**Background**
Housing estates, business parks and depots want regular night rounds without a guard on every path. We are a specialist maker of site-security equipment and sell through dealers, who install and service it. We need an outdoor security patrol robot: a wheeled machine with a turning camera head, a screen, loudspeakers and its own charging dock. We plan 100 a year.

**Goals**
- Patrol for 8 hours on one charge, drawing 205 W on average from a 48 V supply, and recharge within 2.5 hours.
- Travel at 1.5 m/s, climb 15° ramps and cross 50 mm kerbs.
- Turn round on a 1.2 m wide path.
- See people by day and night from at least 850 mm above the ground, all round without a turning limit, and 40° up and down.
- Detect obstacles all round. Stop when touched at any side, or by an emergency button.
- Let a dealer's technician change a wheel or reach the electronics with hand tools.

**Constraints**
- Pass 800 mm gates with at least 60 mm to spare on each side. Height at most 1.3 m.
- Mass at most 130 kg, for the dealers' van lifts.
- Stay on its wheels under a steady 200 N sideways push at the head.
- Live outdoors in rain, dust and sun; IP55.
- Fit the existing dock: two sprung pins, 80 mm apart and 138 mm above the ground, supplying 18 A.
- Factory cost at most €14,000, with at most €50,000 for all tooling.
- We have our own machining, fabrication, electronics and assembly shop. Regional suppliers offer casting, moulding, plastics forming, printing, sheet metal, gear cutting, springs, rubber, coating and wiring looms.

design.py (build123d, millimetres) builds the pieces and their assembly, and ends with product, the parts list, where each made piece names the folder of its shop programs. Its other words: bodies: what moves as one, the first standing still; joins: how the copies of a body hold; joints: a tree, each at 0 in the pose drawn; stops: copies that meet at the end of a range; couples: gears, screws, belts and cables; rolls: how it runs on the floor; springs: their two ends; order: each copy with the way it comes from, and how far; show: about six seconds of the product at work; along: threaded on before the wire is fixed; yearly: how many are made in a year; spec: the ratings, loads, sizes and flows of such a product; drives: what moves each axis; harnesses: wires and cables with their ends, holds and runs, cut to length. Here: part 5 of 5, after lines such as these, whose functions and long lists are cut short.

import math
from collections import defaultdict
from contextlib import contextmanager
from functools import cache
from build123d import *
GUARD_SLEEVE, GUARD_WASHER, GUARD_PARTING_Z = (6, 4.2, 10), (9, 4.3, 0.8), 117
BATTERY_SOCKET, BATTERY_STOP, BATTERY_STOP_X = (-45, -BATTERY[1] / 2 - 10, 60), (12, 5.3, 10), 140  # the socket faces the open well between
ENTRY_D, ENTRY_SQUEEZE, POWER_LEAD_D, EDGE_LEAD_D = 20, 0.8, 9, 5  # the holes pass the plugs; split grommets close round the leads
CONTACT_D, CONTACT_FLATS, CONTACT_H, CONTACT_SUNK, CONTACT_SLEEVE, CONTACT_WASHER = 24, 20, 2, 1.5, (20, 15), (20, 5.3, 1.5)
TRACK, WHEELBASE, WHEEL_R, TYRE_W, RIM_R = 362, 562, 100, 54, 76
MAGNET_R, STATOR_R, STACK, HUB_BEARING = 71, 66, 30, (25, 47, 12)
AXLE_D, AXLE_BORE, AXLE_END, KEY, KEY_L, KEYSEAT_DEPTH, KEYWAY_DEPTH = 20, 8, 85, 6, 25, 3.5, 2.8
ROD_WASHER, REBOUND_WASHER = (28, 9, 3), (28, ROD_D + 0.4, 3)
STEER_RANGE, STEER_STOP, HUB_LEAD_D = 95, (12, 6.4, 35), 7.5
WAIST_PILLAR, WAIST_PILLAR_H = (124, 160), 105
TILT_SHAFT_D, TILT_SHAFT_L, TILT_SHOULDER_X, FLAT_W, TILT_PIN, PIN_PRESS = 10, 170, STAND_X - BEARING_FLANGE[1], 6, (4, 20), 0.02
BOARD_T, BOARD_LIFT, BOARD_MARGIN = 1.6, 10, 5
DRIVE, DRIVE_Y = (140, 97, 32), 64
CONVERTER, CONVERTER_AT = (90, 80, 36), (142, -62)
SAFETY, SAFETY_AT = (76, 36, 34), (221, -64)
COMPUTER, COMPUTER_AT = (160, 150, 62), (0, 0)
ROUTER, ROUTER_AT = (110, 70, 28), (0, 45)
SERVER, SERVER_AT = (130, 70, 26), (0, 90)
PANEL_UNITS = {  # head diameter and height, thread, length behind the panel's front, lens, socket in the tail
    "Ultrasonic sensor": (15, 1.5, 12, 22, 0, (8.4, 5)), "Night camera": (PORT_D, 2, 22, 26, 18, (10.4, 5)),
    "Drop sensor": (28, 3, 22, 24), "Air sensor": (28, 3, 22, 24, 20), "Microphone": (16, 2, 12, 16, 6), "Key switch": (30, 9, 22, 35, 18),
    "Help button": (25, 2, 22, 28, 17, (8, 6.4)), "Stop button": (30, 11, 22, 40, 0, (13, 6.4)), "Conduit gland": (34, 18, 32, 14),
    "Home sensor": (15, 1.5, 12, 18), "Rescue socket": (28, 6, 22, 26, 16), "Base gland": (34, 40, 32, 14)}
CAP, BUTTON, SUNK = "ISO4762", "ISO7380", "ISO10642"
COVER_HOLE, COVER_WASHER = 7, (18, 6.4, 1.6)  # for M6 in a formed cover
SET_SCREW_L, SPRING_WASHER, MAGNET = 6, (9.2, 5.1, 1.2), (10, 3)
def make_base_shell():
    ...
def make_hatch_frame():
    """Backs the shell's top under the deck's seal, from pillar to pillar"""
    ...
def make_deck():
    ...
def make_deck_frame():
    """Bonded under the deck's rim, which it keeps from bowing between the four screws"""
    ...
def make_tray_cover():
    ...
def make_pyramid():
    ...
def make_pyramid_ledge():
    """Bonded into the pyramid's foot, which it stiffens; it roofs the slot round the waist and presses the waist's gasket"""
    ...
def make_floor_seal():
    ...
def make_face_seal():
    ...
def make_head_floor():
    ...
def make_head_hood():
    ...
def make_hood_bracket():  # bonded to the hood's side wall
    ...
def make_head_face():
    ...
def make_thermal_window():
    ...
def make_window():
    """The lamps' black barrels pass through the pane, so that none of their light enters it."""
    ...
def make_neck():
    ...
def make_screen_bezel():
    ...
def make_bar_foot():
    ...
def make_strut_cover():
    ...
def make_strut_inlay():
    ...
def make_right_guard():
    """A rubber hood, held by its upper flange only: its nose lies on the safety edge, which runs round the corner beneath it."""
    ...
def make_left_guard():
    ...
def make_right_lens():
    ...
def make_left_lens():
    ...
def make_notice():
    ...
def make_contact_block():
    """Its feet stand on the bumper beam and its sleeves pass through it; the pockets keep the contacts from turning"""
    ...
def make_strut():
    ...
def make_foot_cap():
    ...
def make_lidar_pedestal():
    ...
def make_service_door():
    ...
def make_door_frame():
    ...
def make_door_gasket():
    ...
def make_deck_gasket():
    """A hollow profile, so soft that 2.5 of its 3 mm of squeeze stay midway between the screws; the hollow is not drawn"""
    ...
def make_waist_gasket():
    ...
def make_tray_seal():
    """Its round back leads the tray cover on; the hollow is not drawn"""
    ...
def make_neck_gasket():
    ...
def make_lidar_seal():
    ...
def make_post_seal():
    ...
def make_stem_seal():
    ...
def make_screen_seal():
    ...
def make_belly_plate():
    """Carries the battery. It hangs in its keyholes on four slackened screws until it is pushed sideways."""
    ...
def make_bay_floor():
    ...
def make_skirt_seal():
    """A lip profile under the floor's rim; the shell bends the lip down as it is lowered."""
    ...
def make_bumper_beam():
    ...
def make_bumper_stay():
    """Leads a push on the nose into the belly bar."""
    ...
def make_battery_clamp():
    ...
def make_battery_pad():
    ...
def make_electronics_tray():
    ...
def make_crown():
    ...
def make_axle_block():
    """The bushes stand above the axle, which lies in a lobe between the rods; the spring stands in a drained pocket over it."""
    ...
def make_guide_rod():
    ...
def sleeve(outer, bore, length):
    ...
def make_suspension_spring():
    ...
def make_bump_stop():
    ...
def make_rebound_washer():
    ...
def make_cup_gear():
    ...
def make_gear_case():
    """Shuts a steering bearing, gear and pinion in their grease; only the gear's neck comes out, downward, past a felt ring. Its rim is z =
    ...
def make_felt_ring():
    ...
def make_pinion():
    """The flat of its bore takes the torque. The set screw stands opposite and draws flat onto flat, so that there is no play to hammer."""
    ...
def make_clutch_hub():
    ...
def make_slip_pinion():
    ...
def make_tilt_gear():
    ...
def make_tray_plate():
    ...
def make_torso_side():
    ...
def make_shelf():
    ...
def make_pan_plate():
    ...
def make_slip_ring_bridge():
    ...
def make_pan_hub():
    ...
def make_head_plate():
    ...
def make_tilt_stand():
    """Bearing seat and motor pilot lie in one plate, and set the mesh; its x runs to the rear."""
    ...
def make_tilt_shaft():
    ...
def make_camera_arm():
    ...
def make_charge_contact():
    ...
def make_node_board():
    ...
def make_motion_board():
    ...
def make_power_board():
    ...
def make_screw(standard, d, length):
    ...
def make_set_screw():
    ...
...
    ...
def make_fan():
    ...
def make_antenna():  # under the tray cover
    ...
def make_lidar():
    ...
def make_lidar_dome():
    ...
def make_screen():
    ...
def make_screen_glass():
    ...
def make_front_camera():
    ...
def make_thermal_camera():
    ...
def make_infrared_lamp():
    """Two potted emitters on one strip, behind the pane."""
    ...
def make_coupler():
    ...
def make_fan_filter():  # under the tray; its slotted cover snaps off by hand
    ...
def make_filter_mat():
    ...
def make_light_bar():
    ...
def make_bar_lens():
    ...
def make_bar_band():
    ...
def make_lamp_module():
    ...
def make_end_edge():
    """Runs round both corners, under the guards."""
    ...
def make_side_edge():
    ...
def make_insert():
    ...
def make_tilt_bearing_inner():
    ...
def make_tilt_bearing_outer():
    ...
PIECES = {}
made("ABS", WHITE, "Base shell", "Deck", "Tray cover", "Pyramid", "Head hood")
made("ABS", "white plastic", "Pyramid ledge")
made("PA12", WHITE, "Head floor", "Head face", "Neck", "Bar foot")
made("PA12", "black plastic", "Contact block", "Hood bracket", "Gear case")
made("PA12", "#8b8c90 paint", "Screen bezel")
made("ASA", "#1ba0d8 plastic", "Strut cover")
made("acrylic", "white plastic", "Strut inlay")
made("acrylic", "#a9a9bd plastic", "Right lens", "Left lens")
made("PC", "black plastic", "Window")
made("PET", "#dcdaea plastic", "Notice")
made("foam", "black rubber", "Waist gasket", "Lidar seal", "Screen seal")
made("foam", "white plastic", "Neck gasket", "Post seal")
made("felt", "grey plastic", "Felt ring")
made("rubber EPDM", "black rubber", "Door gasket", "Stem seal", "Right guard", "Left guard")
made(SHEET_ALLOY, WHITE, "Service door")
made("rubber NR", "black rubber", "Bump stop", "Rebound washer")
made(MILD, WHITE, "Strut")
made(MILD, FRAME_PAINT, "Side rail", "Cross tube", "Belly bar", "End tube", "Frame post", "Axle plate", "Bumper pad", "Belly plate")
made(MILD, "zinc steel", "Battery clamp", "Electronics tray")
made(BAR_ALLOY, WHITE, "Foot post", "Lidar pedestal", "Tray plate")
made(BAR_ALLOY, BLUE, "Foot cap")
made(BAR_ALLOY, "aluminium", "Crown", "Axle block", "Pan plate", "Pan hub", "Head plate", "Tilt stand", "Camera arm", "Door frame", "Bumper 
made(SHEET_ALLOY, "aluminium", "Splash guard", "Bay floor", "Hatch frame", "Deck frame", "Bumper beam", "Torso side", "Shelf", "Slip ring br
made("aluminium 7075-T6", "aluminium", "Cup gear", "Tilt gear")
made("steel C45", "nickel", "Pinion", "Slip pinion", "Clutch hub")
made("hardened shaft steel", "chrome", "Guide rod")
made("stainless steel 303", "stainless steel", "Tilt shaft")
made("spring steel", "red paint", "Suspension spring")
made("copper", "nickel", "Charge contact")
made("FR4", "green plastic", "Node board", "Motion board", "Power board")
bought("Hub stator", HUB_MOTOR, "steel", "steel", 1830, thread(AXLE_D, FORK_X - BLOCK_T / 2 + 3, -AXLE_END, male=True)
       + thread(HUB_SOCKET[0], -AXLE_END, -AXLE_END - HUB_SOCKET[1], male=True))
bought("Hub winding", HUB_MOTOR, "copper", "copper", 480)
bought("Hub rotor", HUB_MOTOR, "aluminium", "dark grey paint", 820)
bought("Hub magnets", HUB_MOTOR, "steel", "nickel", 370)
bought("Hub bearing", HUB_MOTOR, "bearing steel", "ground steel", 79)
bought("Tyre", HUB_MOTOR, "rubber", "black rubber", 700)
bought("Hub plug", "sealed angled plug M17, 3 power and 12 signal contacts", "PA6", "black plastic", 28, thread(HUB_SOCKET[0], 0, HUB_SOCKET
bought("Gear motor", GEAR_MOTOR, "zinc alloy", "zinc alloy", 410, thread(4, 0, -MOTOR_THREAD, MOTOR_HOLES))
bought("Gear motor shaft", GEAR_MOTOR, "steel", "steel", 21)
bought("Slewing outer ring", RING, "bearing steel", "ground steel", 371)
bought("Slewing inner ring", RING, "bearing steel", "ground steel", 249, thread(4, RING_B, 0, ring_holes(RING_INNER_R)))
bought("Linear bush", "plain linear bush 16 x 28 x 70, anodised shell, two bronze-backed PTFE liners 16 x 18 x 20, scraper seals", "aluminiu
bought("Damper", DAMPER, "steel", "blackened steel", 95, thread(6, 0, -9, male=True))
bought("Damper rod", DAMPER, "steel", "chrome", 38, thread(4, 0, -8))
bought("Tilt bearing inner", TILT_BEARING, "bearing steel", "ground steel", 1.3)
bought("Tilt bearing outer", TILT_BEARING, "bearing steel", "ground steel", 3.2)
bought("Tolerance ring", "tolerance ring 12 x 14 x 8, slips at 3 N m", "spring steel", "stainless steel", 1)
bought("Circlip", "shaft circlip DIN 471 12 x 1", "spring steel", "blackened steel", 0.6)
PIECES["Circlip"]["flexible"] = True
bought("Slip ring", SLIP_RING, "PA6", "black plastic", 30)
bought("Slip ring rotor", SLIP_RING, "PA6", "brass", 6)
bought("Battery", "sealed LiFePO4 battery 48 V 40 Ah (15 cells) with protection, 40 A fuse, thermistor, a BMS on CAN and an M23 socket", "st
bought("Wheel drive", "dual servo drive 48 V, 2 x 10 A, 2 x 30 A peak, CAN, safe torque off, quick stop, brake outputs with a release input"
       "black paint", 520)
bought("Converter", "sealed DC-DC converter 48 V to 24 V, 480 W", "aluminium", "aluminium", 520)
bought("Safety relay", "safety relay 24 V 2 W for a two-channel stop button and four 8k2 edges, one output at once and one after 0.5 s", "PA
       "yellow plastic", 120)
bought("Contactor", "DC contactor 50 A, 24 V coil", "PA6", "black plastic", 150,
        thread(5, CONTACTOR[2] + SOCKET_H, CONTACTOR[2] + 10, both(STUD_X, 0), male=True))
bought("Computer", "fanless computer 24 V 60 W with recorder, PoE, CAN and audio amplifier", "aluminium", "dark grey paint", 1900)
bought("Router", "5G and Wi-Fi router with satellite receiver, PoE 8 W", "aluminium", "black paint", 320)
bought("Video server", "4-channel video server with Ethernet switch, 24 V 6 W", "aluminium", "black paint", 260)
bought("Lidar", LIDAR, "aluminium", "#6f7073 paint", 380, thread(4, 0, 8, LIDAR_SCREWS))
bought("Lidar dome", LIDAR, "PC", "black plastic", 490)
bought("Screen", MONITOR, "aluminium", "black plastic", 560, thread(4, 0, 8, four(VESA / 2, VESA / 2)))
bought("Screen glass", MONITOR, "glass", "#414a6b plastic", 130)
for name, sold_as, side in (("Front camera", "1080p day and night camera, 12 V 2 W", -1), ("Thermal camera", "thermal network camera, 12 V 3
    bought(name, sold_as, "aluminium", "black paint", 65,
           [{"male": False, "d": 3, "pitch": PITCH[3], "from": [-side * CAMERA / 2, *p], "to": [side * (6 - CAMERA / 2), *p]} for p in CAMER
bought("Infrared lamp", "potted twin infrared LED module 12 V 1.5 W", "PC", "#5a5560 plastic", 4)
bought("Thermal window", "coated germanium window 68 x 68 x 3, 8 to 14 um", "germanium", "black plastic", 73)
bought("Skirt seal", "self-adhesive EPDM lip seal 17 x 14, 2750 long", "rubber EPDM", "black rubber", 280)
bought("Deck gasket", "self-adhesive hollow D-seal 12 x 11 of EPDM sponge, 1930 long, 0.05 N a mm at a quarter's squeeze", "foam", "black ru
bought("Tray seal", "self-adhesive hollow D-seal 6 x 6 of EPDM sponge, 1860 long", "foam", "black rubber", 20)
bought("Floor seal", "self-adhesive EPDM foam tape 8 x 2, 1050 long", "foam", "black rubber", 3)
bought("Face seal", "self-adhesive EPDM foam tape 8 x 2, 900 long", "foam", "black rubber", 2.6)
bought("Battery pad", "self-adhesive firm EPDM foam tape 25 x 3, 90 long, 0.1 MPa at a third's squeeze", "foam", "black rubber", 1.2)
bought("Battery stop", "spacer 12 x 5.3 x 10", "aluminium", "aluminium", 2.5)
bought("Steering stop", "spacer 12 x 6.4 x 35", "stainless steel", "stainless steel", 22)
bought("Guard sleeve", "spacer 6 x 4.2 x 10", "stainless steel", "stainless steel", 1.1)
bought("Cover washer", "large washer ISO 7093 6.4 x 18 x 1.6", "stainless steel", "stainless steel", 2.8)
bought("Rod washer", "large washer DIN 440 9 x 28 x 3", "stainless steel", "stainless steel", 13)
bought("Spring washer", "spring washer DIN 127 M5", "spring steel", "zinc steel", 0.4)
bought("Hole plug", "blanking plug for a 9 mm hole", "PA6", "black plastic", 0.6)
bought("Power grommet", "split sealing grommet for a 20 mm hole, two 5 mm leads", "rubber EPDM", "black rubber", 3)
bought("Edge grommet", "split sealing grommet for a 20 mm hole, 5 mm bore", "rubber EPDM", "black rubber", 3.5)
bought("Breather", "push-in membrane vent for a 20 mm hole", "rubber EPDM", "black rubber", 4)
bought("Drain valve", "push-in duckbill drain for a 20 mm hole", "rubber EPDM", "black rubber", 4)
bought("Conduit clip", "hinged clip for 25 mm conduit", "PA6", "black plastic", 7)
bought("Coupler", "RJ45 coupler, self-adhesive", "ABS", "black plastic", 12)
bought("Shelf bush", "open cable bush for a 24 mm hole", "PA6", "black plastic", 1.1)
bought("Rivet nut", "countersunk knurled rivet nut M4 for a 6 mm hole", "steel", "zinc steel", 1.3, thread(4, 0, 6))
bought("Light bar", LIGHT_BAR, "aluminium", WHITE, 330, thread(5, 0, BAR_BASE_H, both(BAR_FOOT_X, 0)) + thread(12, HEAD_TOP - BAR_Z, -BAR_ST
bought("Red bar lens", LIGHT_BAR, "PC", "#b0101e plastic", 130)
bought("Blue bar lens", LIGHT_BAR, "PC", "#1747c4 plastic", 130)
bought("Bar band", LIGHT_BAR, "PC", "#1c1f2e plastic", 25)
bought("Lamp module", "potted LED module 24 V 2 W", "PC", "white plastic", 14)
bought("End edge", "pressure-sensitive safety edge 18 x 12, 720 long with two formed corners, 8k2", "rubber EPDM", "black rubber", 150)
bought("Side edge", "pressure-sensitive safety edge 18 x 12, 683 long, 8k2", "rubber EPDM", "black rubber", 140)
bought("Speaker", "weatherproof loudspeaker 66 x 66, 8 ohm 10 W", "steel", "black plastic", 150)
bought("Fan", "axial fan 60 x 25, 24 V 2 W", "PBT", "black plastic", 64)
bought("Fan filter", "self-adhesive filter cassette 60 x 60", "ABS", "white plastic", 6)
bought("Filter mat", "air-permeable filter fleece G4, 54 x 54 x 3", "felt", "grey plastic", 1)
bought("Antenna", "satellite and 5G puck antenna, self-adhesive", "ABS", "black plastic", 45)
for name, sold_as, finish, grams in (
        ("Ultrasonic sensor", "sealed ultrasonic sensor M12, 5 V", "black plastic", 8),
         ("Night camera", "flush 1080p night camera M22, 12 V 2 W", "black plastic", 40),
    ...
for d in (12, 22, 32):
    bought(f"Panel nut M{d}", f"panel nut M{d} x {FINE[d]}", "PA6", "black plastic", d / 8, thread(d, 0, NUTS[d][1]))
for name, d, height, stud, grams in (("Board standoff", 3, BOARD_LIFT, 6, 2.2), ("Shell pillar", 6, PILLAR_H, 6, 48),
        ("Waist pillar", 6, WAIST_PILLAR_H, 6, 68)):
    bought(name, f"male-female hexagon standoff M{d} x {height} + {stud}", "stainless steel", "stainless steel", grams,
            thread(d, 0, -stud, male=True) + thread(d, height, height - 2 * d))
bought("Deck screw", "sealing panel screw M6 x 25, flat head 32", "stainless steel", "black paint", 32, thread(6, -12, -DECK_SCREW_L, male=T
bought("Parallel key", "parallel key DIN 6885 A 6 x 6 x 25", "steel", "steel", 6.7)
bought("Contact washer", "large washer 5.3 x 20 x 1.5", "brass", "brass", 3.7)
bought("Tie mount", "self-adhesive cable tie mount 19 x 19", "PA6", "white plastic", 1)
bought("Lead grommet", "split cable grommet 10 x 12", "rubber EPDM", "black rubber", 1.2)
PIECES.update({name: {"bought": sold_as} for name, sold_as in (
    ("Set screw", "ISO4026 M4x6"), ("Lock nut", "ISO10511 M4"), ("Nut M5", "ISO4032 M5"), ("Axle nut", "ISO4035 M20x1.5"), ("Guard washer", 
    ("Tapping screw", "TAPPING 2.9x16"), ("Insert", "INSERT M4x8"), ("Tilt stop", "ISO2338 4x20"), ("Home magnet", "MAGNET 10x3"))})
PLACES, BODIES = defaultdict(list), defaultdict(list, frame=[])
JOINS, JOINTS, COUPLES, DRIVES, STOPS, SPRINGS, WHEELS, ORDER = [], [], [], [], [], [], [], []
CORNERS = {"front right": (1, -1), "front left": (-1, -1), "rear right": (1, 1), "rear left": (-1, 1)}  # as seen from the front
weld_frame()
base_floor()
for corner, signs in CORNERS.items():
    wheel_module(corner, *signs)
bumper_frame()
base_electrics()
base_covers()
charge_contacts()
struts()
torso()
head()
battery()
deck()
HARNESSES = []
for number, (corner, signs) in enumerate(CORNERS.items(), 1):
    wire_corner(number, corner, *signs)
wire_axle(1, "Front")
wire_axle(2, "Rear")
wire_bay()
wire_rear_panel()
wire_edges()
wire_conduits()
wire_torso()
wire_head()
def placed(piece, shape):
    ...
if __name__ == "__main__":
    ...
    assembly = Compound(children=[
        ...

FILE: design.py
        *placed("Clinch nut M4", make_clinch_nut(4)),  # Clinch nut M4
        *placed("Button screw M4x8", make_screw(BUTTON, 4, 8)),  # Button screw M4x8
        *placed("Bay floor", make_bay_floor()),  # Bay floor
        *placed("Skirt seal", make_skirt_seal()),  # Skirt seal
        *placed("Breather", make_breather()),  # Breather
        *placed("Drain valve", make_drain_valve()),  # Drain valve
        *placed("Slewing outer ring", make_outer_ring()),  # Slewing outer ring
        *placed("Slewing inner ring", make_inner_ring()),  # Slewing inner ring
        *placed("Cap screw M4x16", make_screw(CAP, 4, 16)),  # Cap screw M4x16
        *placed("Gear motor", make_gear_motor()),  # Gear motor
        *placed("Gear motor shaft", make_gear_motor_shaft()),  # Gear motor shaft
        *placed("Button screw M4x10", make_screw(BUTTON, 4, 10)),  # Button screw M4x10
        *placed("Pinion", make_pinion()),  # Pinion
        *placed("Set screw", make_set_screw()),  # Set screw
        *placed("Cup gear", make_cup_gear()),  # Cup gear
        *placed("Gear case", make_gear_case()),  # Gear case
        *placed("Felt ring", make_felt_ring()),  # Felt ring
        *placed("Steering stop", sleeve(*STEER_STOP)),  # Steering stop
        *placed("Cap screw M6x40", make_screw(CAP, 6, 40)),  # Cap screw M6x40
        *placed("Crown", make_crown()),  # Crown
        *placed("Guide rod", make_guide_rod()),  # Guide rod
        *placed("Countersunk screw M8x20", make_screw(SUNK, 8, 20)),  # Countersunk screw M8x20
        *placed("Bump stop", make_bump_stop()),  # Bump stop
        *placed("Suspension spring", make_suspension_spring()),  # Suspension spring
        *placed("Axle block", make_axle_block()),  # Axle block
        *placed("Linear bush", make_linear_bush()),  # Linear bush
        *placed("Damper", make_damper()),  # Damper
        *placed("Damper rod", make_damper_rod()),  # Damper rod
        *placed("Rebound washer", make_rebound_washer()),  # Rebound washer
        *placed("Rod washer", sleeve(*ROD_WASHER)),  # Rod washer
        *placed("Button screw M8x16", make_screw(BUTTON, 8, 16)),  # Button screw M8x16
        *placed("Lead grommet", make_lead_grommet()),  # Lead grommet
        *placed("Cap screw M4x35", make_screw(CAP, 4, 35)),  # Cap screw M4x35
        *placed("Hub stator", make_hub_stator()),  # Hub stator
        *placed("Hub winding", make_hub_winding()),  # Hub winding
        *placed("Hub rotor", make_hub_rotor()),  # Hub rotor
        *placed("Tyre", make_tyre()),  # Tyre
        *placed("Hub magnets", make_hub_magnets()),  # Hub magnets
        *placed("Hub bearing", sleeve(HUB_BEARING[1], HUB_BEARING[0] + 0.04, HUB_BEARING[2])),  # Hub bearing
        *placed("Parallel key", make_parallel_key()),  # Parallel key
        *placed("Axle nut", make_nut(AXLE_D)),  # Axle nut
        *placed("Hub plug", make_hub_plug()),  # Hub plug
        *placed("Bumper stay", make_bumper_stay()),  # Bumper stay
        *placed("Cap screw M5x35", make_screw(CAP, 5, 35)),  # Cap screw M5x35
        *placed("Bumper beam", make_bumper_beam()),  # Bumper beam
        *placed("Countersunk screw M5x20", make_screw(SUNK, 5, 20)),  # Countersunk screw M5x20
        *placed("Countersunk screw M6x16", make_screw(SUNK, 6, 16)),  # Countersunk screw M6x16
        *placed("Electronics tray", make_electronics_tray()),  # Electronics tray
        *placed("Clinch nut M3", make_clinch_nut(3)),  # Clinch nut M3
        *placed("Wheel drive", cased_unit(DRIVE, "Wheel drive", 12)),  # Wheel drive
        *placed("Cap screw M4x8", make_screw(CAP, 4, 8)),  # Cap screw M4x8
        *placed("Converter", cased_unit(CONVERTER, "Converter", 9)),  # Converter
        *placed("Safety relay", cased_unit(SAFETY, "Safety relay")),  # Safety relay
        *placed("Contactor", make_contactor()),  # Contactor
        *placed("Board standoff", make_standoff(3, 5.5, BOARD_LIFT, 6)),  # Board standoff
        *placed("Power board", make_power_board()),  # Power board
        *placed("Button screw M3x6", make_screw(BUTTON, 3, 6)),  # Button screw M3x6
        *placed("Nut M5", make_nut(5)),  # Nut M5
        *placed("Motion board", make_motion_board()),  # Motion board
        *placed("Button screw M4x12", make_screw(BUTTON, 4, 12)),  # Button screw M4x12
        *placed("Node board", make_node_board()),  # Node board
        *placed("Edge grommet", entry_grommet(EDGE_LEAD_D)),  # Edge grommet
        *placed("Power grommet", entry_grommet(POWER_LEAD_D)),  # Power grommet
        *placed("Base shell", make_base_shell()),  # Base shell
        *placed("Right lens", make_right_lens()),  # Right lens
        *placed("Lamp module", make_lamp_module()),  # Lamp module
        *placed("Post seal", make_post_seal()),  # Post seal
        *placed("Left lens", make_left_lens()),  # Left lens
        *placed("Notice", make_notice()),  # Notice
        *placed("Key switch", panel_unit(*PANEL_UNITS["Key switch"])),  # Key switch
        *placed("Panel nut M22", make_nut(22)),  # Panel nut M22
        *placed("Rescue socket", panel_unit(*PANEL_UNITS["Rescue socket"])),  # Rescue socket
        *placed("Hatch frame", make_hatch_frame()),  # Hatch frame
        *placed("Base gland", make_conduit_gland("Base gland")),  # Base gland
        *placed("Cover washer", sleeve(*COVER_WASHER)),  # Cover washer
        *placed("Button screw M6x12", make_screw(BUTTON, 6, 12)),  # Button screw M6x12
        *placed("End edge", make_end_edge()),  # End edge
        *placed("Side edge", make_side_edge()),  # Side edge
        *placed("Right guard", make_right_guard()),  # Right guard
        *placed("Guard sleeve", sleeve(*GUARD_SLEEVE)),  # Guard sleeve
        *placed("Guard washer", sleeve(*GUARD_WASHER)),  # Guard washer
        *placed("Button screw M4x20", make_screw(BUTTON, 4, 20)),  # Button screw M4x20
        *placed("Left guard", make_left_guard()),  # Left guard
        *placed("Contact block", make_contact_block()),  # Contact block
        *placed("Charge contact", make_charge_contact()),  # Charge contact
        *placed("Contact washer", sleeve(*CONTACT_WASHER)),  # Contact washer
        *placed("Spring washer", sleeve(*SPRING_WASHER)),  # Spring washer
        *placed("Cap screw M5x12", make_screw(CAP, 5, 12)),  # Cap screw M5x12
        *placed("Strut", make_strut()),  # Strut
        *placed("Strut cover", make_strut_cover()),  # Strut cover
        *placed("Tapping screw", make_tapping_screw()),  # Tapping screw
        *placed("Strut inlay", make_strut_inlay()),  # Strut inlay
        *placed("Conduit clip", make_conduit_clip()),  # Conduit clip
        *placed("Foot cap", make_foot_cap()),  # Foot cap
        *placed("Button screw M8x30", make_screw(BUTTON, 8, 30)),  # Button screw M8x30
        *placed("Tray plate", make_tray_plate()),  # Tray plate
        *placed("Conduit gland", make_conduit_gland()),  # Conduit gland
        *placed("Panel nut M32", make_nut(32)),  # Panel nut M32
        *placed("Air sensor", panel_unit(*PANEL_UNITS["Air sensor"])),  # Air sensor
        *placed("Microphone", panel_unit(*PANEL_UNITS["Microphone"])),  # Microphone
        *placed("Panel nut M12", make_nut(12)),  # Panel nut M12
        *placed("Drop sensor", make_drop_sensor()),  # Drop sensor
        *placed("Speaker", make_speaker()),  # Speaker
        *placed("Cap screw M3x8", make_screw(CAP, 3, 8)),  # Cap screw M3x8
        *placed("Fan", make_fan()),  # Fan
        *placed("Cap screw M4x30", make_screw(CAP, 4, 30)),  # Cap screw M4x30
        *placed("Fan filter", make_fan_filter()),  # Fan filter
        *placed("Filter mat", make_filter_mat()),  # Filter mat
        *placed("Tray seal", make_tray_seal()),  # Tray seal
        *placed("Antenna", make_antenna()),  # Antenna
        *placed("Computer", cased_unit(COMPUTER, "Computer", 18)),  # Computer
        *placed("Torso side", make_torso_side()),  # Torso side
        *placed("Cap screw M4x12", make_screw(CAP, 4, 12)),  # Cap screw M4x12
        *placed("Waist pillar", make_standoff(6, 10, WAIST_PILLAR_H, 6)),  # Waist pillar
        *placed("Shelf", make_shelf()),  # Shelf
        *placed("Shelf bush", make_shelf_bush()),  # Shelf bush
        *placed("Router", cased_unit(ROUTER, "Router")),  # Router
        *placed("Cap screw M6x16", make_screw(CAP, 6, 16)),  # Cap screw M6x16
        *placed("Pan plate", make_pan_plate()),  # Pan plate
        *placed("Clutch hub", make_clutch_hub()),  # Clutch hub
        *placed("Tolerance ring", make_tolerance_ring()),  # Tolerance ring
        *placed("Slip pinion", make_slip_pinion()),  # Slip pinion
        *placed("Circlip", make_circlip()),  # Circlip
        *placed("Slip ring bridge", make_slip_ring_bridge()),  # Slip ring bridge
        *placed("Slip ring", make_slip_ring()),  # Slip ring
        *placed("Slip ring rotor", make_slip_ring_rotor()),  # Slip ring rotor
        *placed("Cap screw M4x10", make_screw(CAP, 4, 10)),  # Cap screw M4x10
        *placed("Tray cover", make_tray_cover()),  # Tray cover
        *placed("Waist gasket", make_waist_gasket()),  # Waist gasket
        *placed("Ultrasonic sensor", panel_unit(*PANEL_UNITS["Ultrasonic sensor"])),  # Ultrasonic sensor
        *placed("Pyramid", make_pyramid()),  # Pyramid
        *placed("Door frame", make_door_frame()),  # Door frame
        *placed("Door gasket", make_door_gasket()),  # Door gasket
        *placed("Screen seal", make_screen_seal()),  # Screen seal
        *placed("Neck gasket", make_neck_gasket()),  # Neck gasket
        *placed("Screen bezel", make_screen_bezel()),  # Screen bezel
        *placed("Screen", make_screen()),  # Screen
        *placed("Screen glass", make_screen_glass()),  # Screen glass
        *placed("Pyramid ledge", make_pyramid_ledge()),  # Pyramid ledge
        *placed("Service door", make_service_door()),  # Service door
        *placed("Stop button", make_stop_button()),  # Stop button
        *placed("Help button", panel_unit(*PANEL_UNITS["Help button"])),  # Help button
        *placed("Pan hub", make_pan_hub()),  # Pan hub
        *placed("Neck", make_neck()),  # Neck
        *placed("Home magnet", make_pin(*MAGNET)),  # Home magnet
        *placed("Head plate", make_head_plate()),  # Head plate

        *placed("Tilt shaft", make_tilt_shaft()),  # Tilt shaft
        *placed("Tilt gear", make_tilt_gear()),  # Tilt gear
        *placed("Tilt stand", make_tilt_stand()),  # Tilt stand
        *placed("Tilt bearing inner", make_tilt_bearing_inner()),  # Tilt bearing inner
        *placed("Tilt bearing outer", make_tilt_bearing_outer()),  # Tilt bearing outer
        *placed("Tilt stop", make_pin(*TILT_PIN)),  # Tilt stop
        *placed("Thermal camera", make_thermal_camera()),  # Thermal camera
        *placed("Camera arm", make_camera_arm()),  # Camera arm
        *placed("Cap screw M3x12", make_screw(CAP, 3, 12)),  # Cap screw M3x12
        *placed("Front camera", make_front_camera()),  # Front camera
        *placed("Home sensor", panel_unit(*PANEL_UNITS["Home sensor"])),  # Home sensor
        *placed("Video server", cased_unit(SERVER, "Video server")),  # Video server
        *placed("Head floor", make_head_floor()),  # Head floor
        *placed("Floor seal", make_floor_seal()),  # Floor seal
        *placed("Cap screw M4x60", make_screw(CAP, 4, 60)),  # Cap screw M4x60
        *placed("Head face", make_head_face()),  # Head face
        *placed("Face seal", make_face_seal()),  # Face seal
        *placed("Thermal window", make_thermal_window()),  # Thermal window
        *placed("Window", make_window()),  # Window
        *placed("Infrared lamp", make_infrared_lamp()),  # Infrared lamp
        *placed("Head hood", make_head_hood()),  # Head hood
        *placed("Hood bracket", make_hood_bracket()),  # Hood bracket
        *placed("Insert", make_insert()),  # Insert
        *placed("Night camera", panel_unit(*PANEL_UNITS["Night camera"])),  # Night camera
        *placed("Bar foot", make_bar_foot()),  # Bar foot
        *placed("Stem seal", make_stem_seal()),  # Stem seal
        *placed("Light bar", make_light_bar()),  # Light bar
        *placed("Blue bar lens", make_bar_lens()),  # Blue bar lens
        *placed("Red bar lens", make_bar_lens()),  # Red bar lens
        *placed("Bar band", make_bar_band()),  # Bar band
        *placed("Button screw M5x20", make_screw(BUTTON, 5, 20)),  # Button screw M5x20
        *placed("Button screw M6x16", make_screw(BUTTON, 6, 16)),  # Button screw M6x16
        *placed("Belly plate", make_belly_plate()),  # Belly plate
        *placed("Clinch nut M5", make_clinch_nut(5)),  # Clinch nut M5
        *placed("Battery stop", sleeve(*BATTERY_STOP)),  # Battery stop
        *placed("Button screw M5x16", make_screw(BUTTON, 5, 16)),  # Button screw M5x16
        *placed("Battery", make_battery()),  # Battery
        *placed("Battery clamp", make_battery_clamp()),  # Battery clamp
        *placed("Battery pad", make_battery_pad()),  # Battery pad
        *placed("Button screw M5x8", make_screw(BUTTON, 5, 8)),  # Button screw M5x8
        *placed("Deck", make_deck()),  # Deck
        *placed("Deck gasket", make_deck_gasket()),  # Deck gasket
        *placed("Deck frame", make_deck_frame()),  # Deck frame
        *placed("Coupler", make_coupler()),  # Coupler
        *placed("Lidar seal", make_lidar_seal()),  # Lidar seal
        *placed("Lidar pedestal", make_lidar_pedestal()),  # Lidar pedestal
        *placed("Lock nut", make_lock_nut()),  # Lock nut
        *placed("Lidar", make_lidar()),  # Lidar
        *placed("Lidar dome", make_lidar_dome()),  # Lidar dome
        *placed("Button screw M4x16", make_screw(BUTTON, 4, 16)),  # Button screw M4x16
        *placed("Deck screw", make_deck_screw()),  # Deck screw
        *placed("Tie mount", make_tie_mount()),  # Tie mount
    ])

SPIN = math.degrees(math.atan2(WHEELBASE, TRACK))  # the wheels stand on one circle to turn on the spot

product = {
    "name": "Outdoor security patrol robot",
    "yearly": 100,
    "pieces": PIECES,
    "bodies": dict(BODIES),
    "joins": JOINS,
    "joints": JOINTS,
    "stops": STOPS,
    "couples": COUPLES,
    "springs": SPRINGS,
    "drives": DRIVES,
    "rolls": {"along": [0, -1, 0], "wheels": WHEELS},
    "harnesses": HARNESSES,
    "order": ORDER,
    "show": [
        {"move": {"roll": 600, "pan": 60}, "seconds": 1.5},
        {"move": {"pan": -60, "tilt": 40}, "seconds": 2},
        {"light": True, "seconds": 0.5},
        {"move": {"pan": 0, "tilt": 0, **{f"{corner} steering": round(sx * sy * SPIN) for corner, (sx, sy) in CORNERS.items()}}, "seconds": 1},
        {"move": {"pan": 60, "tilt": -35, **{f"{corner} steering": 0 for corner in CORNERS}}, "seconds": 1},
        {"move": {"roll": 1100, "pan": 130, "tilt": 0}, "seconds": 1.2},
    ],
    # On patrol the electronics take 130 W, brakes and contactor 25 and the drives 50: 8 hours are 85% of the battery's 1920 Wh.
    "spec": {"size": [675, 875, None], "grams": 116000, "volts": 48, "watts": 205, "ip": 55, "run_hours": 8},
}
